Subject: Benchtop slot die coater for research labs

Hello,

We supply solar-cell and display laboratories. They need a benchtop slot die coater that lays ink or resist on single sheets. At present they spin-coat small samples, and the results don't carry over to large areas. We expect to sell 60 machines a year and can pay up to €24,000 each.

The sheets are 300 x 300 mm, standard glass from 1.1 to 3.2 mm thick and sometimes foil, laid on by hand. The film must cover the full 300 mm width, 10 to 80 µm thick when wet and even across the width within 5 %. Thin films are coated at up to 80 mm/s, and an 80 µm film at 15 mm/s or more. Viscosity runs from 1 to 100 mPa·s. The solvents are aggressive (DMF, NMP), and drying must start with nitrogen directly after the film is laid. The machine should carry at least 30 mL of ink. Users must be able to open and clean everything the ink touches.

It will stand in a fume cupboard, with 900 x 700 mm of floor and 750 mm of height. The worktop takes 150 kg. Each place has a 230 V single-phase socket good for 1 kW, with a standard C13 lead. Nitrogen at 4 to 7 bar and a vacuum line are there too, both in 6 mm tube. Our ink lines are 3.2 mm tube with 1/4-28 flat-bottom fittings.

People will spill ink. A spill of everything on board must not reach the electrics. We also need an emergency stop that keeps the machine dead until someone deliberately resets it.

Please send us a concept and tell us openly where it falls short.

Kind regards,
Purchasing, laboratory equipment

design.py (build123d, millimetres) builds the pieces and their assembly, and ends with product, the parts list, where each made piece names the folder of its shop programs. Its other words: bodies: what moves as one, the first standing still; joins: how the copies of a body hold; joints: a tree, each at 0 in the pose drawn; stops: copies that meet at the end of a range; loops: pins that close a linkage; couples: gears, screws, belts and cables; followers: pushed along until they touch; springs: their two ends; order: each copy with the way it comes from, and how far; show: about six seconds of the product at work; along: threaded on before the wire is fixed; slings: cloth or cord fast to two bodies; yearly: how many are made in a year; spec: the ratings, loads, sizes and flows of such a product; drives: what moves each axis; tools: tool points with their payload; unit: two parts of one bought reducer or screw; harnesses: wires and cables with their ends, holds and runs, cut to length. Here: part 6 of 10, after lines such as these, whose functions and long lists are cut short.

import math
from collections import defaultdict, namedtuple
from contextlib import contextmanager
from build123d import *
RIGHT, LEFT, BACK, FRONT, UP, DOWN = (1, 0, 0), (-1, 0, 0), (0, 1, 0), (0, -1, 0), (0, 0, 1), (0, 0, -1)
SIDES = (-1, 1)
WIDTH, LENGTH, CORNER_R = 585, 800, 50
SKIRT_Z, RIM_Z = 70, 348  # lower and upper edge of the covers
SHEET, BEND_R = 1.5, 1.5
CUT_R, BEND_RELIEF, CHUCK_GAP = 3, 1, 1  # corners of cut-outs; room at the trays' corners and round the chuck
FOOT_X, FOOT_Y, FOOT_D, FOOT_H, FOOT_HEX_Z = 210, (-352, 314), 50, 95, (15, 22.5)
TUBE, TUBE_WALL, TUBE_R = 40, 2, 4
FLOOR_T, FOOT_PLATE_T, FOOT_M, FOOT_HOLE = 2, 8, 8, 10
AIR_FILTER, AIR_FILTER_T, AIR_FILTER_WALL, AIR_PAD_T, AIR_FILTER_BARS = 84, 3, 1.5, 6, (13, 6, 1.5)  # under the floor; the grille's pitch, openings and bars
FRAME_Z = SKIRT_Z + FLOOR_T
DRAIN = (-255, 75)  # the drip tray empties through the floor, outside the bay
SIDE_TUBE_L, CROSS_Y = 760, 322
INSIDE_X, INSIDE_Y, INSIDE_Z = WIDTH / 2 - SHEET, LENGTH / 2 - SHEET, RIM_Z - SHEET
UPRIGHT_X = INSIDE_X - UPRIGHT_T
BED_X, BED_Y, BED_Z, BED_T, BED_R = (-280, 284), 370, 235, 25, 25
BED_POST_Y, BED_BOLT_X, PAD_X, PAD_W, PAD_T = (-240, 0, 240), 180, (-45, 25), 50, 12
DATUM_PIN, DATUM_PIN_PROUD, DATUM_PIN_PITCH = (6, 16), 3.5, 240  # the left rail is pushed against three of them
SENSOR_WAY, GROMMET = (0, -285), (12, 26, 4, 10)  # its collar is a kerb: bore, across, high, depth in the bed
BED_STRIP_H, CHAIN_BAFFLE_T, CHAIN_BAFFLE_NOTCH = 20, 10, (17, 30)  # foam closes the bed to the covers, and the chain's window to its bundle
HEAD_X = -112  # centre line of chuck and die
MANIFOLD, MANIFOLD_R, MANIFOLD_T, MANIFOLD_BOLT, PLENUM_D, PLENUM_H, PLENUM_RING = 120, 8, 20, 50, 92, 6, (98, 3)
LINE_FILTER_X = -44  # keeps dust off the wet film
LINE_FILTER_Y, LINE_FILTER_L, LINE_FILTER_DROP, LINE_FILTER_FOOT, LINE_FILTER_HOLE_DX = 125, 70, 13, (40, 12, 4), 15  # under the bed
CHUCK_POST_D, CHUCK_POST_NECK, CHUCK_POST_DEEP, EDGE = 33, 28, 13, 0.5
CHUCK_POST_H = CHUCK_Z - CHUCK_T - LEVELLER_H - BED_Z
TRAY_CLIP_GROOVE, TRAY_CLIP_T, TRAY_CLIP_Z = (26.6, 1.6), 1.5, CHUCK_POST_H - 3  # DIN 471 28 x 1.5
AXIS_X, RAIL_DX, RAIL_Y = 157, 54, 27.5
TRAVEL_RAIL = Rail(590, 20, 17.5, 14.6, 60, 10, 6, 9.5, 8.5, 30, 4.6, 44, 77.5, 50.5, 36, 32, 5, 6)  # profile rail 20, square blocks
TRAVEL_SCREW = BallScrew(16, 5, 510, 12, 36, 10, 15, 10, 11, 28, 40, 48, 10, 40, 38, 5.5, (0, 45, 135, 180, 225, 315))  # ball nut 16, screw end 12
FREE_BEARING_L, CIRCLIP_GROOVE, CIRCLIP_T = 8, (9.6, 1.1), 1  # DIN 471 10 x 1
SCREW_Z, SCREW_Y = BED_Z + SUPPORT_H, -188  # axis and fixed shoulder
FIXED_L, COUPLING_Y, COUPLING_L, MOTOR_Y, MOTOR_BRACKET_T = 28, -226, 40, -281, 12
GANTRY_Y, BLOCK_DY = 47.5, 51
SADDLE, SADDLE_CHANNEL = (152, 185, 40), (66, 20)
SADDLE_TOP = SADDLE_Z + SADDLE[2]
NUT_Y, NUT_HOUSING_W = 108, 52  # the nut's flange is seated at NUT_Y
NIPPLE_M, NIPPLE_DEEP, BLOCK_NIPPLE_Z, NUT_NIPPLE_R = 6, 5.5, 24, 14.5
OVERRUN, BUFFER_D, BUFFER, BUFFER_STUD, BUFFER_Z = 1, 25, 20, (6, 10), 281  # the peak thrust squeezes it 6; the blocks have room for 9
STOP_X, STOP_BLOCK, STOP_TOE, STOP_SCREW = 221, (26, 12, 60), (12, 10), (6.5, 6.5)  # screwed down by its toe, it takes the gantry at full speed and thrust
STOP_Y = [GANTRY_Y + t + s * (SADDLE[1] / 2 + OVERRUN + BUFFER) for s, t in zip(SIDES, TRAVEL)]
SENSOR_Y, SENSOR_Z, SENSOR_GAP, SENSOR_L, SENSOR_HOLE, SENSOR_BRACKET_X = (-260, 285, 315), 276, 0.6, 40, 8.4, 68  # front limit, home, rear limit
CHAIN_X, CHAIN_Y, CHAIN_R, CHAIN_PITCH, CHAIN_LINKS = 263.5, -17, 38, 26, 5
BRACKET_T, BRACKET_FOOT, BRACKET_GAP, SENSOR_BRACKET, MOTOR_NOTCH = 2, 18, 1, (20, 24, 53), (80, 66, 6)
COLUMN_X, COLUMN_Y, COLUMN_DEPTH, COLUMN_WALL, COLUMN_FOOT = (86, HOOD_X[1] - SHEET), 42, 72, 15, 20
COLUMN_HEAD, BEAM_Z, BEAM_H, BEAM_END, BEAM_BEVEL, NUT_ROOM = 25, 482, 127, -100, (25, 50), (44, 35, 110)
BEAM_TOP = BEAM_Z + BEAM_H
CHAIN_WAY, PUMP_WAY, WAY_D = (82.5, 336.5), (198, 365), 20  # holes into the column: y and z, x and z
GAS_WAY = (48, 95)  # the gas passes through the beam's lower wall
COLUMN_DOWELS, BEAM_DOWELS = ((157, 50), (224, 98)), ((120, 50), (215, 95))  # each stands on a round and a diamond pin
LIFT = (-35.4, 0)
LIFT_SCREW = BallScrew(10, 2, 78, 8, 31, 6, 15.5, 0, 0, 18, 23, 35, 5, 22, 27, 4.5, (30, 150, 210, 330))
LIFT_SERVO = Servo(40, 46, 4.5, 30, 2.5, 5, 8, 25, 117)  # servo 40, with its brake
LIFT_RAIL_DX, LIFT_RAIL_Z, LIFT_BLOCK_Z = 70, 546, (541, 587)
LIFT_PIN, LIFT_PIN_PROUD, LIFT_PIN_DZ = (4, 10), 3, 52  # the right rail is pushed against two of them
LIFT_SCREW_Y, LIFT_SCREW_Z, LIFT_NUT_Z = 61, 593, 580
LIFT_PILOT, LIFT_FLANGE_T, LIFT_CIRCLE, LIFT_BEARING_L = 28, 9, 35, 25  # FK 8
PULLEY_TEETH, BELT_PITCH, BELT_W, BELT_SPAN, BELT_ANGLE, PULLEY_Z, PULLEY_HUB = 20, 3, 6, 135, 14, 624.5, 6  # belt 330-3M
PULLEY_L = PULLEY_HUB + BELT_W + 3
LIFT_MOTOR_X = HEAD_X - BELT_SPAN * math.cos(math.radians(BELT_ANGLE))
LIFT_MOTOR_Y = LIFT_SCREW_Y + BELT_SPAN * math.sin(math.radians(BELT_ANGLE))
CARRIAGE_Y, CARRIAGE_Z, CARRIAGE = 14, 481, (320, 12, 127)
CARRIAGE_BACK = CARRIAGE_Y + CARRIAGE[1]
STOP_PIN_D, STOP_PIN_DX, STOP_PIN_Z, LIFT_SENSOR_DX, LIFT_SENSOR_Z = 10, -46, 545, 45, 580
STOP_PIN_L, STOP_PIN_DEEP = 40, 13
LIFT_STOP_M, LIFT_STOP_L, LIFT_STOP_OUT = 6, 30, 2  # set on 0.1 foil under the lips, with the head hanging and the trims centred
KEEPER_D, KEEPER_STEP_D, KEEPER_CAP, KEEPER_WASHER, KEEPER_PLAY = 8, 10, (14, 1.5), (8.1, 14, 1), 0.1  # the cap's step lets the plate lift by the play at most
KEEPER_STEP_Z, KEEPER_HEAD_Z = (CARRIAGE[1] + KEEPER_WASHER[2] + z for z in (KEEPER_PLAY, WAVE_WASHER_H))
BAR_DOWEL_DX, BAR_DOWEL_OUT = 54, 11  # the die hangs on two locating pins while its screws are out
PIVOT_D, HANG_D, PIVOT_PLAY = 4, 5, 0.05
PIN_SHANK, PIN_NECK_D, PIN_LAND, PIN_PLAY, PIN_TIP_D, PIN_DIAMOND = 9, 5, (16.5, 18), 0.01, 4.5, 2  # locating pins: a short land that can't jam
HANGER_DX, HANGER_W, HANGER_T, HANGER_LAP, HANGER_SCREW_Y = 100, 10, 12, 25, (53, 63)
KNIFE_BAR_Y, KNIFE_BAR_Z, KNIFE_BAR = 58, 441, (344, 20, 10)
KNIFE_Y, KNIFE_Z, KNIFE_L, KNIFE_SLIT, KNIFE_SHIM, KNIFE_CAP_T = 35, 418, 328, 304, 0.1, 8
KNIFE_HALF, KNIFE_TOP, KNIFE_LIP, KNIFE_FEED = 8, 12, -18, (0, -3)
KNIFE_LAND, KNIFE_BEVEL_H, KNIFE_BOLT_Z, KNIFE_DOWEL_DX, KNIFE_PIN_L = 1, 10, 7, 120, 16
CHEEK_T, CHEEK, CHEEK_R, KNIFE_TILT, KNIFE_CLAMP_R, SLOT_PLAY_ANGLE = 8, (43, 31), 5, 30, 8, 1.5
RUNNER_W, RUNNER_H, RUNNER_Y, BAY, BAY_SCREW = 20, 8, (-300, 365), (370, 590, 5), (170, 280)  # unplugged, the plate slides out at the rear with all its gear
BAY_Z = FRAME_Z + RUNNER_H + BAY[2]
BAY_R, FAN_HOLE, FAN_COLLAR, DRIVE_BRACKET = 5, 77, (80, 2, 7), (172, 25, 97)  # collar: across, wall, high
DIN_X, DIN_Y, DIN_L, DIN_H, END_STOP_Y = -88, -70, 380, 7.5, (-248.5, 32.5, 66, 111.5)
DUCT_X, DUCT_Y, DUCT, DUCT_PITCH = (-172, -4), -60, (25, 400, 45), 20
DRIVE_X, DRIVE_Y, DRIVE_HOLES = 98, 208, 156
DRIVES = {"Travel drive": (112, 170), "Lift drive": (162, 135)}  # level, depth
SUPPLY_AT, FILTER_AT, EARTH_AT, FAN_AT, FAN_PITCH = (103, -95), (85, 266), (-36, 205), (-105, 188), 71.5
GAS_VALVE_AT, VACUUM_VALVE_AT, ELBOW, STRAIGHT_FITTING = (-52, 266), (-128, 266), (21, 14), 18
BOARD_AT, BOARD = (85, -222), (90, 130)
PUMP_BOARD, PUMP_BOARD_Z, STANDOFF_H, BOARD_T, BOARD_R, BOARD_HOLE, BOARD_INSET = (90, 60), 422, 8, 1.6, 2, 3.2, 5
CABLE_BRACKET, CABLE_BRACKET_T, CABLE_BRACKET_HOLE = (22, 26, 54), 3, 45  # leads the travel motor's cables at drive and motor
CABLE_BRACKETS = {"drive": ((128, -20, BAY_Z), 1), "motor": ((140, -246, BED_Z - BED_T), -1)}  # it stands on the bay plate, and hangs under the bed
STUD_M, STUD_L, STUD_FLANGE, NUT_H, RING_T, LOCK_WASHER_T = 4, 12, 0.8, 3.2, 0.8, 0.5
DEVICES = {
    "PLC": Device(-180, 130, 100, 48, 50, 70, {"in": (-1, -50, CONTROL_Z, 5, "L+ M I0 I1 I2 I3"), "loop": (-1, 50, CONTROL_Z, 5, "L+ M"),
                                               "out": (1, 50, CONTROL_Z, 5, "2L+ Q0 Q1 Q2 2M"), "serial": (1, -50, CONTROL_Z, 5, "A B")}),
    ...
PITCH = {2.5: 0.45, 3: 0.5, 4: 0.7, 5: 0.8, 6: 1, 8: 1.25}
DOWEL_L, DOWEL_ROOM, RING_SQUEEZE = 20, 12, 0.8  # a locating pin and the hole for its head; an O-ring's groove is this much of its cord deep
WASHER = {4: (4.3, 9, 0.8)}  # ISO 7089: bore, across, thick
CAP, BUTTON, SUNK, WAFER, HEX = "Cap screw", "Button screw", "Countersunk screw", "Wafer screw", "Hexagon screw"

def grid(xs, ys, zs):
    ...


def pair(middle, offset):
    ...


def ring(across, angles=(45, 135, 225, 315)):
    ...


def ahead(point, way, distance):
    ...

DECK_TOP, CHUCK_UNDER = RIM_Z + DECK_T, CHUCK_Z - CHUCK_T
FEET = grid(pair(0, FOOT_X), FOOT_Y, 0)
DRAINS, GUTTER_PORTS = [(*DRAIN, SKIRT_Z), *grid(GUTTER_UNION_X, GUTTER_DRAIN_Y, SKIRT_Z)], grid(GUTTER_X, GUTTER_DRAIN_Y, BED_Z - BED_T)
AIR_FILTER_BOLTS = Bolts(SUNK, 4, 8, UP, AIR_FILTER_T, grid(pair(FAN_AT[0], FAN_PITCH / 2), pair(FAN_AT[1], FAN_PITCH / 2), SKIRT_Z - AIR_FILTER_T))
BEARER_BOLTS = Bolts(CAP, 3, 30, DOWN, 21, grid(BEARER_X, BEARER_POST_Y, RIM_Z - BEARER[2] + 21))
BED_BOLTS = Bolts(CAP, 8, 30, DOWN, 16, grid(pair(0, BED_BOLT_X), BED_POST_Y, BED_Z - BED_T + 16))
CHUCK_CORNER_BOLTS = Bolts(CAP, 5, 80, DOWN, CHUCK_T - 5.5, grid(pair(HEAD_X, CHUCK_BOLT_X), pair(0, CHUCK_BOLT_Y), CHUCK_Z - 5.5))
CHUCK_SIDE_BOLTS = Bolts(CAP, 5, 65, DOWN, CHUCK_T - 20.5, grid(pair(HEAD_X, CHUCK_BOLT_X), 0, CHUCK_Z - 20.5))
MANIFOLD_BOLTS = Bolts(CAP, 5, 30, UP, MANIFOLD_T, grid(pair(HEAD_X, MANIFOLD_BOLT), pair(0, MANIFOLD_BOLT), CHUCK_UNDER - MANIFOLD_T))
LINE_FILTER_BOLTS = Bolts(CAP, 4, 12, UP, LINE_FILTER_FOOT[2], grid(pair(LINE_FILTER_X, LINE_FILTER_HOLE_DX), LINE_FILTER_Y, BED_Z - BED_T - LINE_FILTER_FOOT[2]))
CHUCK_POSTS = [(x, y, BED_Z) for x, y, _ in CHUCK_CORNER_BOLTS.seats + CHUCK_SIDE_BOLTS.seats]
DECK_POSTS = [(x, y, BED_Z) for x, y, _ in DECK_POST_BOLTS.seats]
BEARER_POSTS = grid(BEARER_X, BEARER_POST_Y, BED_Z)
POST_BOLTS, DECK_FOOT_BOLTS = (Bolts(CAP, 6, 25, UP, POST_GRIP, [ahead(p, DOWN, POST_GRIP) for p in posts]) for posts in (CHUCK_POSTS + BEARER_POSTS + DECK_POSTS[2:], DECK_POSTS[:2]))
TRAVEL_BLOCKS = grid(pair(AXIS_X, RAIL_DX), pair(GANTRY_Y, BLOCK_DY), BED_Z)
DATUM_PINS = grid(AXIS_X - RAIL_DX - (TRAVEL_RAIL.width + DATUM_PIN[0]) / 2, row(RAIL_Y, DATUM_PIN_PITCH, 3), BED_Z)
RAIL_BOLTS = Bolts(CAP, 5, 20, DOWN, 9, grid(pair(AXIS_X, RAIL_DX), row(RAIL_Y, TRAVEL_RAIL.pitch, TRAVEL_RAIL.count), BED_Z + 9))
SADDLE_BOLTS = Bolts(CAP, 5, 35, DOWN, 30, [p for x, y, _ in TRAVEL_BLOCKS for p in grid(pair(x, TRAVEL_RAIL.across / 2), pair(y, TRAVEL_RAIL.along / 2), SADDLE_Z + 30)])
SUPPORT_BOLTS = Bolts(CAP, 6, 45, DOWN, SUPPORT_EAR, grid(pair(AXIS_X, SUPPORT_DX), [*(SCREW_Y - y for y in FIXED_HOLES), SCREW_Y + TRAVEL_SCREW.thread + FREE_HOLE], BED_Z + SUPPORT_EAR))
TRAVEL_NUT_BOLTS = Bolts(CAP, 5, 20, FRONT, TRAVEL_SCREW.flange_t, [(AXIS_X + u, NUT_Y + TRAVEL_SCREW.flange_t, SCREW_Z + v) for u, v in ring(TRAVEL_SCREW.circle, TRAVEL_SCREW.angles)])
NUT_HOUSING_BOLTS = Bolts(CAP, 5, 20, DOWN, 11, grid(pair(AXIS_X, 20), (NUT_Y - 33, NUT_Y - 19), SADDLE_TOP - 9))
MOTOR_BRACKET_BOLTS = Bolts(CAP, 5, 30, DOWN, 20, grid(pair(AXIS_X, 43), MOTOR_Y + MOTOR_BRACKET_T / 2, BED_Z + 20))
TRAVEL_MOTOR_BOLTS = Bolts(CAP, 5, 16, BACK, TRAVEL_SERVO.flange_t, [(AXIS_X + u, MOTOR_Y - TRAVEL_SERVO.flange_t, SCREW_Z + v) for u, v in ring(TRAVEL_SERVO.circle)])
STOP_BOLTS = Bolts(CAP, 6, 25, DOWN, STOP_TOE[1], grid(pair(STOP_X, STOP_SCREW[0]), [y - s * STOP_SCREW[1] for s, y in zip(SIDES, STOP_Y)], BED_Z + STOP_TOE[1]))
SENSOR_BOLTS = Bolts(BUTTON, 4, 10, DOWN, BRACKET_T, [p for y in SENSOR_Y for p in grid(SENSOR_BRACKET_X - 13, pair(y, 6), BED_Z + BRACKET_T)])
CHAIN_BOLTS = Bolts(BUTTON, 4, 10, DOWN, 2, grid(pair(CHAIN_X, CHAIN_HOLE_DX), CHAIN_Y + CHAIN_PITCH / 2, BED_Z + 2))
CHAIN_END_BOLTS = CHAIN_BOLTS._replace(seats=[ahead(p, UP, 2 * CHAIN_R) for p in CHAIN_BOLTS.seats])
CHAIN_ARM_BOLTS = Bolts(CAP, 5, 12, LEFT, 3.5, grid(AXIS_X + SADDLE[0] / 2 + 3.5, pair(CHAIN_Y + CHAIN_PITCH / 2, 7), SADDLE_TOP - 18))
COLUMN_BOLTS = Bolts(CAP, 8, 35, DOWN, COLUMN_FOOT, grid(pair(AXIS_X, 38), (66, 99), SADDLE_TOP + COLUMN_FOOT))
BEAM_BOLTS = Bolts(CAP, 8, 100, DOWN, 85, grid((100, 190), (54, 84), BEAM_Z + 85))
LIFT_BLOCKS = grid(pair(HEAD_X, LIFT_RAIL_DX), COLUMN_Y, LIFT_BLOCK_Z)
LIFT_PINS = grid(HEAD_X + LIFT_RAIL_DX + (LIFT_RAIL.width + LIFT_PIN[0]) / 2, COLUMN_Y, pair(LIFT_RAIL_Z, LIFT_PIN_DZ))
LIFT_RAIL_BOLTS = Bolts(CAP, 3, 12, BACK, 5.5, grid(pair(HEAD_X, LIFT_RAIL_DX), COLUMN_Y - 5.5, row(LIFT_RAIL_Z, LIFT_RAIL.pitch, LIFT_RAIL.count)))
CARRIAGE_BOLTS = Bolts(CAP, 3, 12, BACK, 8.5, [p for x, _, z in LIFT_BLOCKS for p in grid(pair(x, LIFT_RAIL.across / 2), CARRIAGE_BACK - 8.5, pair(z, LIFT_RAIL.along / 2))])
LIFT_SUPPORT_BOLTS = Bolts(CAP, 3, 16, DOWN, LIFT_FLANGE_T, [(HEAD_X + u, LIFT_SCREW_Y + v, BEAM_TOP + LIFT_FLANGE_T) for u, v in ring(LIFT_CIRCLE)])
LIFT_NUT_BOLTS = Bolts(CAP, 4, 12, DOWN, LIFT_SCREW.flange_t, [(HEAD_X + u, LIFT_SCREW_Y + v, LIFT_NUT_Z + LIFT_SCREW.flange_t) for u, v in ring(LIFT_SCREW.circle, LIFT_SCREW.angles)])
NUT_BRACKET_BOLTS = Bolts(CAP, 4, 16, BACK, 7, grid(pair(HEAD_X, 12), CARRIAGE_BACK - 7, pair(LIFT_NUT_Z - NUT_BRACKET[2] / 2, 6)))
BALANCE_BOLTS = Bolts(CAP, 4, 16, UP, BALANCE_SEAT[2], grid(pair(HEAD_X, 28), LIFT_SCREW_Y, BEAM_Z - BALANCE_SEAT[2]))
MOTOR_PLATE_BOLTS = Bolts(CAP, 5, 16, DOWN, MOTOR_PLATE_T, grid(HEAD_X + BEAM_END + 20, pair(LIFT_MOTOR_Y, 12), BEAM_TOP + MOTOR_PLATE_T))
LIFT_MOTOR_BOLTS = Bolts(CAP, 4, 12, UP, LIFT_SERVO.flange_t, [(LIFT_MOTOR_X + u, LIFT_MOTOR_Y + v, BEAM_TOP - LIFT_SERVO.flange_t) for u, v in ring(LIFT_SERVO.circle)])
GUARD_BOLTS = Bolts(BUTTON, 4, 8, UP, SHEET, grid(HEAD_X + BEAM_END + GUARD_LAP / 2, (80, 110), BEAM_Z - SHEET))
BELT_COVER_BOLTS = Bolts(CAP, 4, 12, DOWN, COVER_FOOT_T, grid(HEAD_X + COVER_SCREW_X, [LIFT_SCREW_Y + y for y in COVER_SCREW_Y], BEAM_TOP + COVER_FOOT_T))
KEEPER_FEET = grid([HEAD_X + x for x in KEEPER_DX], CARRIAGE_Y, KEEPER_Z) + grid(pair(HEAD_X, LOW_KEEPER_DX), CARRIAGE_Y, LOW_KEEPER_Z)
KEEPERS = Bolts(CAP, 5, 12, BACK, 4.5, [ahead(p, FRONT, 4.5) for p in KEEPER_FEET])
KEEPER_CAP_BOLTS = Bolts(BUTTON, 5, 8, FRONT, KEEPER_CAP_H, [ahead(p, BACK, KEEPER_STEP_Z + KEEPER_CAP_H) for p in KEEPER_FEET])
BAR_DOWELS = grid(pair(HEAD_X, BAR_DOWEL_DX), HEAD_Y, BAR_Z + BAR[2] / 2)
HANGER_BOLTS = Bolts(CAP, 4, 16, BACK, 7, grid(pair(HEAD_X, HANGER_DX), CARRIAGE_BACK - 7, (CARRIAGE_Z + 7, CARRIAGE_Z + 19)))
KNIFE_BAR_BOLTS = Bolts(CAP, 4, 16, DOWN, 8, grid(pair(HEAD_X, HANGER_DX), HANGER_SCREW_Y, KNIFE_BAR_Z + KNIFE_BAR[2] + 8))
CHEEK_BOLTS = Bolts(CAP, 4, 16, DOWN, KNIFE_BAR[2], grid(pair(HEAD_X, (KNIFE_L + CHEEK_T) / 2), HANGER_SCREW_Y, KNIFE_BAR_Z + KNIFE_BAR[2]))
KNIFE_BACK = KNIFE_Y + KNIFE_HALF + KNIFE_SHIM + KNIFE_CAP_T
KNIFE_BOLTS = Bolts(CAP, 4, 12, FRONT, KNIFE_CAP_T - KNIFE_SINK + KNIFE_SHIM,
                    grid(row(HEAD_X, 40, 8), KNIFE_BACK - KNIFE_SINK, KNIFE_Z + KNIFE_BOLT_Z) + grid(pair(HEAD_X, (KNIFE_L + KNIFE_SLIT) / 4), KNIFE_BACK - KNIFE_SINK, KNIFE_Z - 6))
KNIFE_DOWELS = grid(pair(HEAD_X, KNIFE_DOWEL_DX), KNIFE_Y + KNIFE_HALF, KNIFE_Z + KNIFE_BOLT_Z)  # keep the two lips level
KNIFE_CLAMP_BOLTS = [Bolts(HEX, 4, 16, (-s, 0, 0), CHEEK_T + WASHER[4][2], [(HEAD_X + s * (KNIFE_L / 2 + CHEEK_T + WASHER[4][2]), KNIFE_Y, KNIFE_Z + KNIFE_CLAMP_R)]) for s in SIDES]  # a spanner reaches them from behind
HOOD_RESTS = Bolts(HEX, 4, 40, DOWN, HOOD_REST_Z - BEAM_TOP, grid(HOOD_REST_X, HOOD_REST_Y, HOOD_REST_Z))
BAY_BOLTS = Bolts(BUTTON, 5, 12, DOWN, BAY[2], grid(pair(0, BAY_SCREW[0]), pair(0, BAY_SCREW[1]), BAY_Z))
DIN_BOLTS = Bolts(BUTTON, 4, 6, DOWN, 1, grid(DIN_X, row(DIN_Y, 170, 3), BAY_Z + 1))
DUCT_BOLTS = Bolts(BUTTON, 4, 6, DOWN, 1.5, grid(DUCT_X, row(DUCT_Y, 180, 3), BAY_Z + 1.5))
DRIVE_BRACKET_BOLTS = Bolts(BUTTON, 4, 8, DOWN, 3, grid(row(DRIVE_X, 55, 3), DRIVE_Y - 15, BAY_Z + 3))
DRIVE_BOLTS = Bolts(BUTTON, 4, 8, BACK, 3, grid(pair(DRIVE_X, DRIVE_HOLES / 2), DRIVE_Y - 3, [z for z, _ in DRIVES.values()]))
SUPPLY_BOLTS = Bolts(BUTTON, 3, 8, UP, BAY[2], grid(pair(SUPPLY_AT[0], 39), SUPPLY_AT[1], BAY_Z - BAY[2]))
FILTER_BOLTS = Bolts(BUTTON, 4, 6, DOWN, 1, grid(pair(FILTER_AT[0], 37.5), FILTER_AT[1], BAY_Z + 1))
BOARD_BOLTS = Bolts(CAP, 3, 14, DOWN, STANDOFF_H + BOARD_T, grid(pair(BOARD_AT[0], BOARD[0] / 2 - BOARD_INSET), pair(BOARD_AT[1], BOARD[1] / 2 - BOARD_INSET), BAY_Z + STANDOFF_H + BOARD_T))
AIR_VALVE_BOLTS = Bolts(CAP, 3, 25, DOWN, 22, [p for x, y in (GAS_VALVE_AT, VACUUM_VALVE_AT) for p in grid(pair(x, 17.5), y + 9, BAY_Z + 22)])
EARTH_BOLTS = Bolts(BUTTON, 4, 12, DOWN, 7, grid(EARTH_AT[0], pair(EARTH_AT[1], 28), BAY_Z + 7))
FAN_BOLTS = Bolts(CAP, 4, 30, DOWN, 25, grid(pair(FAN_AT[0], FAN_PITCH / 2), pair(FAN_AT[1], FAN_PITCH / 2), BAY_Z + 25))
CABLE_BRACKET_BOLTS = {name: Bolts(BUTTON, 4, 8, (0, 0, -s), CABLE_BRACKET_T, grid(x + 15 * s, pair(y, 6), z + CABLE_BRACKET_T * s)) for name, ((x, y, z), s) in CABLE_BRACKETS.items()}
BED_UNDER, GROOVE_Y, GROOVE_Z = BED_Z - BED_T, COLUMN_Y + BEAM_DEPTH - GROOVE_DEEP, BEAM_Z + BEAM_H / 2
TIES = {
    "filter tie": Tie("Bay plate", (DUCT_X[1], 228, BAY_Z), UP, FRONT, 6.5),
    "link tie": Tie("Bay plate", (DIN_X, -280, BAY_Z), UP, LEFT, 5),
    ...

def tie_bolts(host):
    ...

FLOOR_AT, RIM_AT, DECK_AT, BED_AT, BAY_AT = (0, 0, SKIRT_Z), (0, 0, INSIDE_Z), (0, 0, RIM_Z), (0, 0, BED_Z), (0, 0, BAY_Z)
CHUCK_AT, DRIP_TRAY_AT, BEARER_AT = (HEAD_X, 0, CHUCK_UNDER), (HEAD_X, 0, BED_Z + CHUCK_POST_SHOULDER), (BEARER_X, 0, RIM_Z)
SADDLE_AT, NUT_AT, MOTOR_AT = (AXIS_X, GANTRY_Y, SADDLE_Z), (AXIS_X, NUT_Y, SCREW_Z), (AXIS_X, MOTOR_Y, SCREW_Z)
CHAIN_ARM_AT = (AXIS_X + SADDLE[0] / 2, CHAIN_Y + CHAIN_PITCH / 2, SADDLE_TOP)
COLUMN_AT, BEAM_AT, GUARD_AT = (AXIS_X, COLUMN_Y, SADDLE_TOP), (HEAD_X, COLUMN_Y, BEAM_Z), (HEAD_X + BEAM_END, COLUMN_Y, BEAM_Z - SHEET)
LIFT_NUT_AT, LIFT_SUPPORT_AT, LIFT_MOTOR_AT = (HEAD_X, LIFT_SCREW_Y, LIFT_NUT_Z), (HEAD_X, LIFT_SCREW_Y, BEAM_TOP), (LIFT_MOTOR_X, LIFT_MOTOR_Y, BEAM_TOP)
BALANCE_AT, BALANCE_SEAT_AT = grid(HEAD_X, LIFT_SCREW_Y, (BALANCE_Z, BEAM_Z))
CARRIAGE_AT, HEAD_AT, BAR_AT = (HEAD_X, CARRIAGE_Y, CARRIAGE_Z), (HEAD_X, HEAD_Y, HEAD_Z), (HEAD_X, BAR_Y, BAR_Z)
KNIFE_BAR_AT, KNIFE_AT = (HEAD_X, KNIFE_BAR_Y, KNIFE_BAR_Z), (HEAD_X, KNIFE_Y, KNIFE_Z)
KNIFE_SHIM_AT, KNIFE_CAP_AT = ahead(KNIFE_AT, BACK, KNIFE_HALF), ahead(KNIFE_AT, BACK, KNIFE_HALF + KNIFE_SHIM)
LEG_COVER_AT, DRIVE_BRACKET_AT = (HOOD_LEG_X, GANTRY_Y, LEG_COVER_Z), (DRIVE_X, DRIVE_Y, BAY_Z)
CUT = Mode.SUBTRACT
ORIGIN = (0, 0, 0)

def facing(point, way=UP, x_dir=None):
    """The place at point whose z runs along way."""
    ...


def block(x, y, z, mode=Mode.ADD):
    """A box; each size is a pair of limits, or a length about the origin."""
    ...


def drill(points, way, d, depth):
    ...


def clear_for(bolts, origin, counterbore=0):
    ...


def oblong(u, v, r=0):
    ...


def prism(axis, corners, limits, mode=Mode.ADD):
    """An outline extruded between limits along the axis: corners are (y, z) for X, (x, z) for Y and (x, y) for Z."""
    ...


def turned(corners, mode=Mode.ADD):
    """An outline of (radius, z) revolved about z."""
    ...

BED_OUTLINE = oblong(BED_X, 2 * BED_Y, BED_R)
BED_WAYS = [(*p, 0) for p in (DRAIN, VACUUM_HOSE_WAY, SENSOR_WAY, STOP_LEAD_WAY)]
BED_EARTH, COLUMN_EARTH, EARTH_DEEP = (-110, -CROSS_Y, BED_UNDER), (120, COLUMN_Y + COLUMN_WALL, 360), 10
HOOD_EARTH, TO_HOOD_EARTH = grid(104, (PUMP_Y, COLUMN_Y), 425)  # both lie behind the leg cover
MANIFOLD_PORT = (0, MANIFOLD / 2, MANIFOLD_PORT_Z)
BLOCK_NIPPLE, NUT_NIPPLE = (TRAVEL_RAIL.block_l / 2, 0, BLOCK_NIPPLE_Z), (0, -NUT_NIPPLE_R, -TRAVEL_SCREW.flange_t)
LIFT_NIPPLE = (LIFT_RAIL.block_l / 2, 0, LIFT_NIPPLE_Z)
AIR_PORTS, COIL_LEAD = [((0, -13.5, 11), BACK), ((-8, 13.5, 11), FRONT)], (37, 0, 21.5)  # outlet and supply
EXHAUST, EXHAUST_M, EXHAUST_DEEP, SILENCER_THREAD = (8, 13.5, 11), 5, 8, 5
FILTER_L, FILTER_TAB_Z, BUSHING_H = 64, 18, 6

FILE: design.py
def make_air_filter_frame():
    """The three parts of the filter hang under z = 0."""
    with BuildPart() as frame:
        prism("Z", oblong(AIR_FILTER, AIR_FILTER, CUT_R), (-AIR_FILTER_T, 0))
        drill([ORIGIN], DOWN, FAN_HOLE, AIR_FILTER_T)
        clear_for(AIR_FILTER_BOLTS, (*FAN_AT, SKIRT_Z))
        filter_catches(CUT)
    return frame.part


def filter_catches(mode):
    for side in SIDES:
        edge = side * AIR_FILTER / 2
        prism("Y", [(edge, 0), (edge - side * EDGE, -AIR_FILTER_T / 3), (edge, -AIR_FILTER_T / 2)], AIR_FILTER / 4, mode)


def make_air_filter_pad():
    with BuildPart() as pad:
        prism("Z", oblong(AIR_FILTER, AIR_FILTER, CUT_R), (-AIR_FILTER_T - AIR_PAD_T, -AIR_FILTER_T))
    return pad.part


def make_air_filter_grille():
    outside, deep, (pitch, count, bar) = AIR_FILTER + 2 * AIR_FILTER_WALL, AIR_FILTER_T + AIR_PAD_T, AIR_FILTER_BARS
    with BuildPart() as grille:
        prism("Z", oblong(outside, outside, CUT_R + AIR_FILTER_WALL), (-deep - AIR_FILTER_WALL, 0))
        prism("Z", oblong(AIR_FILTER, AIR_FILTER, CUT_R), (-deep, 0), CUT)
        with GridLocations(pitch, pitch, count, count):
            Box(pitch - bar, pitch - bar, 3 * deep, mode=CUT)
        filter_catches(Mode.ADD)
    return grille.part


def make_bed_grommet():
    bore, across, high, deep = GROMMET
    with BuildPart() as grommet:
        turned([(bore / 2, high, 1), (across / 2, high, 1), (across / 2, 0), (WAY_D / 2 + 0.2, 0), (WAY_D / 2 + 0.2, 2 - deep), (WAY_D / 2 - EDGE, -deep), (bore / 2, -deep)])
    return grommet.part


# The foam strips round the bed are drawn as covers and uprights squeeze them
def make_end_strip():
    with BuildPart() as strip:
        prism("Z", oblong(2 * INSIDE_X, 2 * INSIDE_Y, CORNER_R - SHEET), BED_STRIP_H)
        prism("Z", BED_OUTLINE, BED_STRIP_H, CUT)
        block(WIDTH, (-LENGTH, CROSS_Y + TUBE / 2), BED_STRIP_H, CUT)
    return strip.part


def side_strip(side):
    with BuildPart() as strip:
        block((BED_X[side > 0], side * INSIDE_X), 2 * CROSS_Y + TUBE, BED_STRIP_H)
        for y in pair(0, CROSS_Y):
            block((side * UPRIGHT_X, side * INSIDE_X), pair(y, TUBE / 2), BED_STRIP_H, CUT)
    return strip.part


def make_left_strip():
    return side_strip(-1)


def make_right_strip():
    return side_strip(1)


# ================================================================ the copies, in the order in which they are fitted
# The screws and set screws of both axes and of the pump's drive get threadlocker
PLACES, BODIES, JOINS, ORDER, PIECES = defaultdict(list), defaultdict(list, frame=[]), [], [], {}
BENCH = [ORDER]  # the list of steps that is being written: the machine's, or that of a unit built aside


def copy(piece, places, body="frame"):
    """Places copies of a piece on a body, and gives their names."""
    places = [p if isinstance(p, Location) else Pos(p) for p in (places if isinstance(places, list) else [places])]
    names = [f"{piece}-{len(PLACES[piece]) + k + 1}" for k in range(len(places))]
    PLACES[piece] += places
    BODIES[body] += names
    return names


def step(names, way=UP, travel=300, **how):
    BENCH[-1].append({"put": names, **(how or ({"from": way, "travel": travel} if BENCH[-1] else {}))})
    return names


def fit(piece, places, body="frame", way=UP, travel=300, **how):
    return step(copy(piece, places, body), way, travel, **how)


def join(kind, names, others):
    JOINS.extend([a, b, kind] for a, b in zip(names, others * len(names) if len(others) == 1 else others))


@contextmanager
def unit(name, way=UP, travel=400, **how):
    """What is fitted inside is built aside, and then goes on as one."""
    BENCH.append([])
    yield
    steps = BENCH.pop()
    BENCH[-1].append({"group": name, "steps": steps})
    step(["@" + name], way, travel, **how)


def against(way):
    return ahead(ORIGIN, way, -1)


def threads(points, way, d, depth, male=False, pitch=None):
    return [{"male": male, "d": d, "pitch": pitch or PITCH[d], "from": p, "to": ahead(p, way, depth)} for p in points]


def screw(bolts, body="frame", **how):
    size = f"M{bolts.m:g}x{bolts.length:g}"
    if bolts.kind == WAFER:
        PIECES[f"{WAFER} {size}"] = {"bought": f"ultra-low head socket screw {size}", "material": "stainless steel 304", "finish": "stainless", "threads": threads([ORIGIN], DOWN, bolts.m, bolts.length, True)}
    else:
        PIECES[f"{bolts.kind} {size}"] = {"bought": {CAP: "ISO4762", BUTTON: "ISO7380", SUNK: "ISO10642", HEX: "ISO4017"}[bolts.kind] + " " + size, "finish": "stainless"}
    return fit(f"{bolts.kind} {size}", [facing(p, against(bolts.way)) for p in bolts.seats], body, against(bolts.way), bolts.length + 2, **how)


def set_screws(m, length, tops, out, body="frame"):
    PIECES[f"Set screw M{m}x{length}"] = {"bought": f"ISO4026 M{m}x{length}", "finish": "stainless"}
    return fit(f"Set screw M{m}x{length}", [facing(p, out) for p in tops], body, out, length + 4)


def dowels(d, length, ends, out, hosts, body):
    PIECES[f"Dowel {d}x{length}"] = {"bought": f"ISO2338 {d}x{length}"}
    pins = fit(f"Dowel {d}x{length}", [facing(p, out) for p in ends], body, out, length + 10)
    join("press", pins, hosts)  # m6 driven into H7 with retaining compound; both are drawn at the nominal size
    return pins


def locating_pins(ends, host, out=FRONT, body="die"):
    line = ahead(ends[1], ends[0], -1)
    for piece, point in zip(("Round pin", "Diamond pin"), ends):
        join("press", fit(piece, facing(point, out, line), body, out, 30), host)  # like the dowels


def clinch_nuts(m, points, out, sheet, body="frame"):
    PIECES[f"Clinch nut M{m}"] = {"bought": f"CLINCH M{m}"}
    join("press", fit(f"Clinch nut M{m}", [facing(p, out) for p in points], body, out, 10), sheet)  # the sheet flows into their knurl and undercut, which are not drawn


def nuts_behind(bolts, thick, sheet, body="frame"):
    clinch_nuts(bolts.m, [ahead(p, bolts.way, bolts.grip + thick) for p in bolts.seats], bolts.way, sheet, body)


def washers(m, seats, out, body):
    PIECES[f"Washer M{m}"] = {"bought": f"ISO7089 M{m}", "finish": "stainless"}
    return fit(f"Washer M{m}", [facing(p, out) for p in seats], body, out, 12)


TIE_BASES, EARTH_STUDS = {}, {}


def tie_bases(host, body="frame"):
    for (name, tie), bolts in zip([item for item in TIES.items() if item[1].host == host], tie_bolts(host)):
        TIE_BASES[name], = fit("Tie base", facing(tie.foot, tie.out, tie.along), body, tie.out, 25)
        screw(bolts, body)


def cable_bracket(name):
    at, side = CABLE_BRACKETS[name]
    with unit(f"cable bracket at the {name}", (0, 0, side)):
        nuts_behind(*tie_bolts(name + " bracket"), CABLE_BRACKET_T, fit("Cable bracket", facing(at, (0, 0, side), (side, 0, 0))))
        tie_bases(name + " bracket")
    screw(CABLE_BRACKET_BOLTS[name])


def earth_stud(name, foot, out, welded_to=None, body="frame"):
    """The ring lies between two nuts, on a stud that is welded to steel or screwed into aluminium; the coat is masked there."""
    if welded_to:
        stud = fit("Weld stud", facing(foot, out), body, out, 30)
        join("weld", stud, welded_to)
    else:
        stud = set_screws(STUD_M, 20, [ahead(foot, out, STUD_L)], out, body)
    seat = ahead(foot, out, NUT_H + (STUD_FLANGE if welded_to else 0))
    for piece, rise in (("Earth nut", -NUT_H), ("Toothed washer", RING_T), ("Earth nut", RING_T + LOCK_WASHER_T)):
        fit(piece, facing(ahead(seat, out, rise), out), body, out, 15)
    EARTH_STUDS[name] = {"on": stud[0], "by": f"ring M{STUD_M}", "at": seat, "row": out}


def turned_round(point, side):
    """As drawn for side 1, and half a turn about z for side -1."""
    return Location(point, (0, 0, 0 if side > 0 else 180))


# ---- frame (MIG) and feet
TUBE_Z, CORNERS = FRAME_Z + TUBE / 2, [(s, y) for s in SIDES for y in pair(0, CROSS_Y)]
floor = fit("Floor plate", FLOOR_AT)
side_tubes = fit("Side tube", grid(pair(0, FOOT_X), 0, TUBE_Z))
join("weld", side_tubes, floor)
cross_tube = fit("Cross tube", (0, -CROSS_Y, TUBE_Z))
join("weld", side_tubes, cross_tube)
outriggers = fit("Outrigger", [(s * (UPRIGHT_X + FOOT_X + TUBE / 2) / 2, y, TUBE_Z) for s, y in CORNERS])
join("weld", outriggers, [side_tubes[s > 0] for s, _ in CORNERS])
bed_posts = fit("Bed post", grid(pair(0, FOOT_X), BED_POST_Y, FRAME_Z + TUBE))
join("weld", bed_posts, [tube for tube in side_tubes for _ in BED_POST_Y])
join("weld", fit("Bed pad", [turned_round((s * FOOT_X, y, BED_Z - BED_T), s) for s in SIDES for y in BED_POST_Y]), bed_posts)
uprights = fit("Upright", [turned_round((s * UPRIGHT_X, y, FRAME_Z), s) for s, y in CORNERS])
join("weld", uprights, outriggers)
join("weld", fit("Rim tab", [turned_round((s * UPRIGHT_X, y, INSIDE_Z), s) for s, y in CORNERS]), uprights)
join("weld", fit("Bay runner", grid(pair(0, BAY_SCREW[0]), 0, FRAME_Z), way=BACK, travel=750) + fit("Fan collar", (*FAN_AT, FRAME_Z)), floor)
foot_plates = fit("Foot plate", [(x, y, SKIRT_Z) for x, y, _ in FEET], way=DOWN)
join("weld", foot_plates, floor)
join("weld", floor + foot_plates[1::2], fit("Tie bar", (0, FOOT_Y[1], SKIRT_Z), way=DOWN))
FRAME_STUDS = {"inlet": (FOOT_X, 285), "bar": (FOOT_X, 310), "to bed": (-30, -CROSS_Y), "to front": (60, -CROSS_Y),
               "to rear": (FOOT_X, 335), "to gantry": (FOOT_X, -75), "to right": (FOOT_X, -170), "to left": (-FOOT_X, 110)}
for name, (x, y) in FRAME_STUDS.items():
    earth_stud(name, (x, y, FRAME_Z + TUBE), UP, [side_tubes[x > 0]] if abs(x) == FOOT_X else cross_tube)
for k, foot in enumerate(FEET, 1):
    with unit(f"foot {k}", DOWN):
        step(copy("Levelling foot", foot) + copy("Foot pad", foot))
        fit("Foot nut", facing(ahead(foot, UP, SKIRT_Z - FOOT_PLATE_T), DOWN))
for s in SIDES:
    join("press", fit("Tube plug", [facing(p, (0, s, 0)) for p in grid(pair(0, FOOT_X), s * SIDE_TUBE_L / 2, TUBE_Z)], way=(0, s, 0), travel=40), side_tubes)  # their ribs are drawn as the tube squeezes them
drain_union, *gutter_unions = fit("Bulkhead union", [facing(p, DOWN) for p in DRAINS], way=DOWN, travel=30)
fit("Bulkhead nut", [ahead(p, UP, FLOOR_T) for p in DRAINS], travel=30)
nuts_behind(AIR_FILTER_BOLTS, FLOOR_T, floor)
filter_frame = fit("Air filter frame", (*FAN_AT, SKIRT_Z), way=DOWN, travel=30)
screw(AIR_FILTER_BOLTS)
with unit("air filter", DOWN, 30):  # it is pulled off by hand to change the pad
    join("snap", fit("Air filter grille", (*FAN_AT, SKIRT_Z)), filter_frame)
    fit("Air filter pad", (*FAN_AT, SKIRT_Z), travel=30)

# ---- electrical bay
VALVE_ELBOWS = {}

with unit("bay", path=[(0, 0, 1), (0, 750, 0)]):
    fit("Bay plate", BAY_AT)
    fit("Fan", (*FAN_AT, BAY_Z))
    screw(FAN_BOLTS)
    fit("Power supply", (*SUPPLY_AT, BAY_Z))
    screw(SUPPLY_BOLTS)
    din_rail = fit("DIN rail", (DIN_X, DIN_Y, BAY_Z))
    screw(DIN_BOLTS)
    for name, y in [(name, device.y) for name, device in DEVICES.items()] + [("End stop", END_STOP_Y)]:
        join("snap", fit(name, grid(DIN_X, y, BAY_Z + DIN_H)), din_rail)
    ducts = fit("Wire duct", grid(DUCT_X, DUCT_Y, BAY_Z))
    screw(DUCT_BOLTS)
    tie_bases("Bay plate")
    cable_bracket("drive")
    filter_case = copy("Mains filter", (*FILTER_AT, BAY_Z))
    filter_load, filter_line = copy("Filter terminals", [turned_round((FILTER_AT[0] + s * FILTER_L / 2, FILTER_AT[1], BAY_Z + FILTER_TAB_Z), s) for s in SIDES])
    step([*filter_case, filter_load, filter_line])
    screw(FILTER_BOLTS)
    fit("Earth bar", (*EARTH_AT, BAY_Z))
    screw(EARTH_BOLTS)
    fit("Board spacer", [(x, y, BAY_Z) for x, y, _ in BOARD_BOLTS.seats])
    fit("Interface board", (*BOARD_AT, BAY_Z + STANDOFF_H))
    screw(BOARD_BOLTS)
    for name, (x, y) in (("Gas valve", GAS_VALVE_AT), ("Vacuum valve", VACUUM_VALVE_AT)):
        with unit(name.lower()):
            fit(name, (x, y, BAY_Z))
            VALVE_ELBOWS[name] = [fit("Push-in elbow", facing(ahead(point, (x, y, BAY_Z), 1), against(way), UP), way=against(way), travel=20)[0] for point, way in AIR_PORTS]
            fit("Silencer", facing(ahead(EXHAUST, (x, y, BAY_Z), 1), BACK), way=BACK, travel=20)
    screw(AIR_VALVE_BOLTS)
screw(BAY_BOLTS)
with unit("drive bracket"):
    nuts_behind(DRIVE_BOLTS, DRIVE_BRACKET_BOLTS.grip, fit("Drive bracket", DRIVE_BRACKET_AT))
screw(DRIVE_BRACKET_BOLTS)
for name, (z, _) in DRIVES.items():
    fit(name, facing((DRIVE_X, DRIVE_Y, z), FRONT))
screw(DRIVE_BOLTS)
join("snap", fit("Duct lid", grid(DUCT_X, DUCT_Y, BAY_Z + DUCT[2]), travel=30), ducts)

# ---- bed and travel axis
with unit("bed", path=[(0, 0, 10), (0, -900, 0)]):
    bed = fit("Bed", BED_AT)
    chuck_posts = fit("Chuck post", CHUCK_POSTS)
    for piece, posts in (("Bearer post", [facing(p, UP, BACK) for p in BEARER_POSTS]), ("Deck post", DECK_POSTS[2:])):
        fit(piece, posts)
    screw(POST_BOLTS)
    tie_bases("Bed")
    cable_bracket("motor")
    gas_filter, = fit("Gas filter", (LINE_FILTER_X, LINE_FILTER_Y, BED_UNDER), way=DOWN)
    screw(LINE_FILTER_BOLTS)
    earth_stud("bed", BED_EARTH, DOWN)
    join("press", fit("Bed grommet", [ahead(p, UP, BED_Z) for p in BED_WAYS], travel=30), bed)
    gutter_fittings = fit("Push-in fitting", [facing(p, DOWN) for p in GUTTER_PORTS], way=DOWN, travel=30)
screw(BED_BOLTS)
dowels(*DATUM_PIN, [ahead(p, UP, DATUM_PIN_PROUD - DATUM_PIN[1]) for p in DATUM_PINS], UP, bed, "frame")
fit("Travel rail", [facing(p, UP, BACK) for p in grid(pair(AXIS_X, RAIL_DX), RAIL_Y, BED_Z)])
screw(RAIL_BOLTS)
fit("Travel block", [facing(p, UP, BACK if p[1] > GANTRY_Y else FRONT) for p in TRAVEL_BLOCKS], "gantry", BACK, 500)
for s in SIDES:
    ends = grid(pair(AXIS_X, RAIL_DX), GANTRY_Y + s * (BLOCK_DY + TRAVEL_RAIL.block_l / 2), BED_Z + BLOCK_NIPPLE_Z)
    fit("Angled grease nipple", [facing(p, (0, s, 0), UP) for p in ends], "gantry", (0, s, 0), 10)


def on_screw(y, way=BACK):
    return facing((AXIS_X, y, SCREW_Z), way, LEFT)


with unit("travel screw"):
    step(copy("Travel screw", on_screw(SCREW_Y), "travel screw") + copy("Travel nut", on_screw(NUT_Y, FRONT), "gantry"))
    fit("Nut housing", NUT_AT, "gantry", FRONT, 450)
    screw(TRAVEL_NUT_BOLTS, "gantry")
    fit("Grease nipple", on_screw(NUT_Y, FRONT) * facing(NUT_NIPPLE, DOWN), "gantry", BACK, 10)
    step(copy("Fixed support", on_screw(SCREW_Y)) + copy("Fixed bearing", on_screw(SCREW_Y), "travel screw"), FRONT, 80)
    fit("Travel lock nut", on_screw(SCREW_Y - FIXED_L, FRONT), "travel screw", FRONT, 40)
    step(copy("Free support", on_screw(SCREW_Y + TRAVEL_SCREW.thread)) + copy("Free bearing", on_screw(SCREW_Y + TRAVEL_SCREW.thread), "travel screw"), BACK, 40)
    join("snap", fit("Circlip", on_screw(SCREW_Y + TRAVEL_SCREW.thread + FREE_BEARING_L), "travel screw", BACK, 20), ["Travel screw-1"])
    fit("Coupling", on_screw(COUPLING_Y, FRONT), "travel screw", FRONT, 40)
screw(SUPPORT_BOLTS)
with unit("travel motor", FRONT, 200):
    fit("Motor bracket", MOTOR_AT)
    step(copy("Travel motor", facing(MOTOR_AT, BACK)) + copy("Travel motor shaft", facing(MOTOR_AT, BACK), "travel screw"), FRONT, 60)
    screw(TRAVEL_MOTOR_BOLTS)
screw(MOTOR_BRACKET_BOLTS)
join("clamp", ["Coupling-1"] * 2, ["Travel screw-1", "Travel motor shaft-1"])
fit("Saddle", SADDLE_AT, "gantry")
screw(SADDLE_BOLTS, "gantry")
screw(NUT_HOUSING_BOLTS, "gantry")
fit("Stop block", [turned_round((STOP_X, y, BED_Z), side) for side, y in zip(SIDES, STOP_Y)])
screw(STOP_BOLTS)
for side, y in zip(SIDES, STOP_Y):
    fit("Buffer", facing((STOP_X, y, BUFFER_Z), (0, -side, 0)), way=(0, -side, 0), travel=20)
fit("Sensor bracket", grid(SENSOR_BRACKET_X, SENSOR_Y, BED_Z))
screw(SENSOR_BOLTS)
fit("Sensor", [facing(p, LEFT) for p in grid(AXIS_X - SADDLE[0] / 2 - SENSOR_GAP, SENSOR_Y, SENSOR_Z)], way=LEFT, travel=30)
for x, way in ((SENSOR_BRACKET_X, RIGHT), (SENSOR_BRACKET_X - BRACKET_T, LEFT)):
    fit("Sensor nut", [facing(p, way) for p in grid(x, SENSOR_Y, SENSOR_Z)], way=way, travel=35)
fit("Chain arm", CHAIN_ARM_AT, "gantry", RIGHT)
screw(CHAIN_ARM_BOLTS, "gantry")
fit("Drag chain", turned_round((CHAIN_X, CHAIN_Y, BED_Z), -1), way=RIGHT)
screw(CHAIN_BOLTS)
fit("Chain end", turned_round((CHAIN_X, CHAIN_Y, BED_Z + 2 * CHAIN_R), -1), "gantry")
screw(CHAIN_END_BOLTS, "gantry")

# ---- chuck and the deck's supports
fit("Deck post", DECK_POSTS[:2])  # these two would not pass the rim tabs with the bed
screw(DECK_FOOT_BOLTS, path=[(0, 0, -40), (-100, 0, 0)])
with unit("drip tray"):
    fit("Drip tray", DRIP_TRAY_AT)
    drain_fitting, = fit("Push-in fitting", facing((*DRAIN, DRIP_TRAY_AT[2]), DOWN), way=DOWN)
for post, place in zip(chuck_posts, CHUCK_POSTS[:4]):
    join("snap", fit("Tray clip", ahead(place, UP, TRAY_CLIP_Z), travel=20), [post])
# The stone is levelled to the travel on three of the six; the others are run up to it, and its screws lock them all.
for post in CHUCK_POSTS:
    step([name for piece in ("base", "screw", "washer") for name in copy("Leveller " + piece, ahead(post, UP, CHUCK_POST_H))])
with unit("chuck"):
    chuck = fit("Chuck", CHUCK_AT)
    join("glue", fit("Chuck insert", [(x, y, CHUCK_UNDER) for x, y, _ in MANIFOLD_BOLTS.seats], way=DOWN), chuck)
    with unit("manifold", DOWN):
        fit("Vacuum manifold", CHUCK_AT)
        fit("Plenum seal", ahead(CHUCK_AT, DOWN, RING_SQUEEZE * PLENUM_RING[1] / 2))
        chuck_fitting, = fit("Push-in fitting", facing(ahead(CHUCK_AT, MANIFOLD_PORT, 1), BACK), way=BACK)
    screw(MANIFOLD_BOLTS)
screw(CHUCK_CORNER_BOLTS)
screw(CHUCK_SIDE_BOLTS)
fit("Deck bearer", BEARER_AT)
screw(BEARER_BOLTS)

# ---- column, beam and lift
locating_pins([(x, y, SADDLE_TOP - PIN_SHANK) for x, y in COLUMN_DOWELS], ["Saddle-1"], UP, "gantry")
column = fit("Column", COLUMN_AT, "gantry")
screw(COLUMN_BOLTS, "gantry")
tie_bases("Column", "gantry")
cable_bush = fit("Cable bush", facing((COLUMN_X[1], *CHAIN_WAY), RIGHT), "gantry", RIGHT, 20)
join("press", cable_bush, column)
earth_stud("gantry", COLUMN_EARTH, BACK, body="gantry")
earth_stud("to hood", TO_HOOD_EARTH, FRONT, body="gantry")
locating_pins([(x, y, BEAM_Z - PIN_SHANK) for x, y in BEAM_DOWELS], column, UP, "gantry")
LIFT_SHOULDER = (HEAD_X, LIFT_SCREW_Y, LIFT_SCREW_Z)
ALONG_BELT, ACROSS_BELT = ((u, v, 0) for u, v in ring(2, (-BELT_ANGLE, -BELT_ANGLE - 90)))
PULLEYS = [("Screw pulley", (HEAD_X, LIFT_SCREW_Y, PULLEY_Z + PULLEY_L), DOWN, LIFT_SCREW.end, "lift screw"),
           ("Motor pulley", (LIFT_MOTOR_X, LIFT_MOTOR_Y, PULLEY_Z - PULLEY_HUB), UP, LIFT_SERVO.shaft, "lift rotor")]
with unit("beam"):
    beam = fit("Beam", BEAM_AT, "gantry")
    tie_bases("Beam", "gantry")
    beam_fittings = [fit("Push-in fitting", facing((*GAS_WAY, z), way), "gantry", way, 20)[0] for z, way in ((BEAM_Z + COLUMN_WALL, UP), (BEAM_Z, DOWN))]
    stop_pin = fit("Stop pin", facing((HEAD_X + STOP_PIN_DX, COLUMN_Y + STOP_PIN_DEEP, STOP_PIN_Z), FRONT), "gantry", FRONT, 50)
    join("press", stop_pin, beam)  # with retaining compound, like the dowels
    dowels(*LIFT_PIN, [ahead(p, BACK, LIFT_PIN[1] - LIFT_PIN_PROUD) for p in LIFT_PINS], FRONT, beam, "gantry")
    fit("Lift rail", [facing(p, FRONT, UP) for p in grid(pair(HEAD_X, LIFT_RAIL_DX), COLUMN_Y, LIFT_RAIL_Z)], "gantry", FRONT)
    screw(LIFT_RAIL_BOLTS, "gantry")
    lift_blocks = [facing(p, FRONT, UP if p[2] > LIFT_RAIL_Z else DOWN) for p in LIFT_BLOCKS]
    fit("Lift block", lift_blocks, "lift")
    for k, way in enumerate((DOWN, UP)):
        fit("Small grease nipple", [place * facing(LIFT_NIPPLE, RIGHT) for place in lift_blocks[k::2]], "lift", way, 10)
    step(copy("Lift support", LIFT_SUPPORT_AT, "gantry") + copy("Lift bearing", LIFT_SHOULDER, "lift screw"))
    screw(LIFT_SUPPORT_BOLTS, "gantry")
    with unit("lift screw", DOWN):
        step(copy("Lift screw", facing(LIFT_SHOULDER, DOWN, against(ALONG_BELT)), "lift screw") + copy("Lift nut", facing(LIFT_NUT_AT, DOWN), "lift"))
        fit("Lift nut bracket", LIFT_NUT_AT, "lift", DOWN)
        screw(LIFT_NUT_BOLTS, "lift")
    fit("Lift lock nut", ahead(LIFT_SHOULDER, UP, LIFT_BEARING_L), "lift screw")
    with unit("counterbalance", DOWN, 120):
        fit("Balance seat", BALANCE_SEAT_AT, "gantry")
        balance_spring, = fit("Balance spring", BALANCE_AT, "gantry")
    screw(BALANCE_BOLTS, "gantry")
    with unit("lift motor"):
        fit("Lift motor plate", LIFT_MOTOR_AT, "gantry")
        step(copy("Lift motor", turned_round(LIFT_MOTOR_AT, -1), "gantry") + copy("Lift motor shaft", facing(LIFT_MOTOR_AT, UP, ALONG_BELT), "lift rotor"), DOWN)
        screw(LIFT_MOTOR_BOLTS, "gantry")
    screw(MOTOR_PLATE_BOLTS, "gantry")
    for name, hub, way, bore, body in PULLEYS:
        keyed = ahead(ORIGIN, ALONG_BELT, way[2])
        fit(name.replace("pulley", "key"), facing(ahead(hub, way, PULLEY_L / 2), way, keyed), body, keyed, 10)
        fit(name, facing(hub, way, keyed), body)
        set_screws(3, 4, [ahead(ahead(hub, way, PULLEY_HUB / 2), ACROSS_BELT, bore / 2 + 4)], ACROSS_BELT, body)
    fit("Lift belt", Location(((HEAD_X + LIFT_MOTOR_X) / 2, (LIFT_SCREW_Y + LIFT_MOTOR_Y) / 2, PULLEY_Z + 1.5), (0, 0, -BELT_ANGLE)), "gantry", in_place="wound")  # endless: laid over both pulleys and tensioned by the motor's plate
    fit("Belt cover", LIFT_SUPPORT_AT, "gantry")
    screw(BELT_COVER_BOLTS, "gantry")
    fit("Sensor", facing((HEAD_X + LIFT_SENSOR_DX, CARRIAGE_BACK + SENSOR_GAP, LIFT_SENSOR_Z), BACK), "gantry", BACK)
    for y, way in ((COLUMN_Y, FRONT), (COLUMN_Y + COLUMN_WALL, BACK)):
        fit("Sensor nut", facing((HEAD_X + LIFT_SENSOR_DX, y, LIFT_SENSOR_Z), way), "gantry", way)
screw(BEAM_BOLTS, "gantry")
for k, (x, y, z) in enumerate(HOOD_RESTS.seats, 1):
    with unit(f"hood rest {k}", UP, 30):
        screw(HOOD_RESTS._replace(seats=[(x, y, z)]), "gantry")
        fit("Rest nut", (x, y, BEAM_TOP), "gantry", DOWN, 30)
with unit("carriage", FRONT):
    fit("Lift carriage", CARRIAGE_AT, "lift")
    fit("Knife hanger", grid(pair(HEAD_X, HANGER_DX), CARRIAGE_BACK, KNIFE_BAR_Z + KNIFE_BAR[2]), "lift", BACK)
    screw(HANGER_BOLTS, "lift")
    stop_x, stop_y = HEAD_X + STOP_PIN_DX, CARRIAGE_Y + CARRIAGE[1] / 2
    stop_screw = fit("Stop screw", (stop_x, stop_y, STOP_PIN_Z + STOP_PIN_D / 2 - LIFT[0] + LIFT_STOP_L), "lift", UP, 40)
    fit("Stop nut", (stop_x, stop_y, CARRIAGE_Z + CARRIAGE[2]), "lift", UP, 20)
    fit("Keeper post", [facing(p, BACK) for p in KEEPER_FEET], "die", FRONT, 30)  # their springs hold them where they are put, ready for the head plate's screws
    for piece, y in (("Keeper washer", CARRIAGE[1]), ("Wave washer", CARRIAGE[1] + KEEPER_WASHER[2]), ("Keeper cap", KEEPER_STEP_Z)):
        fit(piece, [facing(ahead(p, BACK, y), BACK) for p in KEEPER_FEET], "die", BACK, 30)
    screw(KEEPER_CAP_BOLTS, "die")
screw(CARRIAGE_BOLTS, "lift")
screw(NUT_BRACKET_BOLTS, "lift")

# ---- air knife
with unit("knife yoke", BACK):
    knife = fit("Air knife body", KNIFE_AT, "air knife")
    dowels(PIVOT_D, KNIFE_PIN_L, [ahead(p, FRONT, KNIFE_PIN_L / 2) for p in KNIFE_DOWELS], BACK, knife, "air knife")
    fit("Air knife shim", KNIFE_SHIM_AT, "air knife", BACK)
    fit("Air knife cap", KNIFE_CAP_AT, "air knife", BACK)
    screw(KNIFE_BOLTS, "air knife")
    knife_elbow, = fit("Push-in elbow", facing((HEAD_X + KNIFE_FEED[0], KNIFE_BACK, KNIFE_Z + KNIFE_FEED[1]), BACK), "air knife", BACK)
    for s, bolts in zip(SIDES, KNIFE_CLAMP_BOLTS):
        dowels(PIVOT_D, KNIFE_PIN_L, [ahead(KNIFE_AT, (s, 0, 0), (KNIFE_L - KNIFE_PIN_L) / 2)], (s, 0, 0), knife, "air knife")
        cheek = fit("Knife cheek", ahead(KNIFE_BAR_AT, (s, 0, 0), (KNIFE_L + CHEEK_T) / 2), "lift", (s, 0, 0))
        knife_clamp = washers(bolts.m, [ahead(p, bolts.way, WASHER[bolts.m][2]) for p in bolts.seats], (s, 0, 0), "air knife") + cheek
        screw(bolts, "air knife")
    fit("Knife bar", KNIFE_BAR_AT, "lift")
    screw(CHEEK_BOLTS, "lift")
screw(KNIFE_BAR_BOLTS, "lift")
fit("Lift guard", GUARD_AT, "gantry", BACK, 120)
screw(GUARD_BOLTS, "gantry")

# ---- head plate and the two gap trims
with unit("head plate", FRONT):  # its back is greased
    locating_pins([ahead(p, BACK, DOWEL_L - BAR_DOWEL_OUT) for p in BAR_DOWELS], fit("Head plate", HEAD_AT, "die"))
screw(KEEPERS, "die")
trim_springs = []
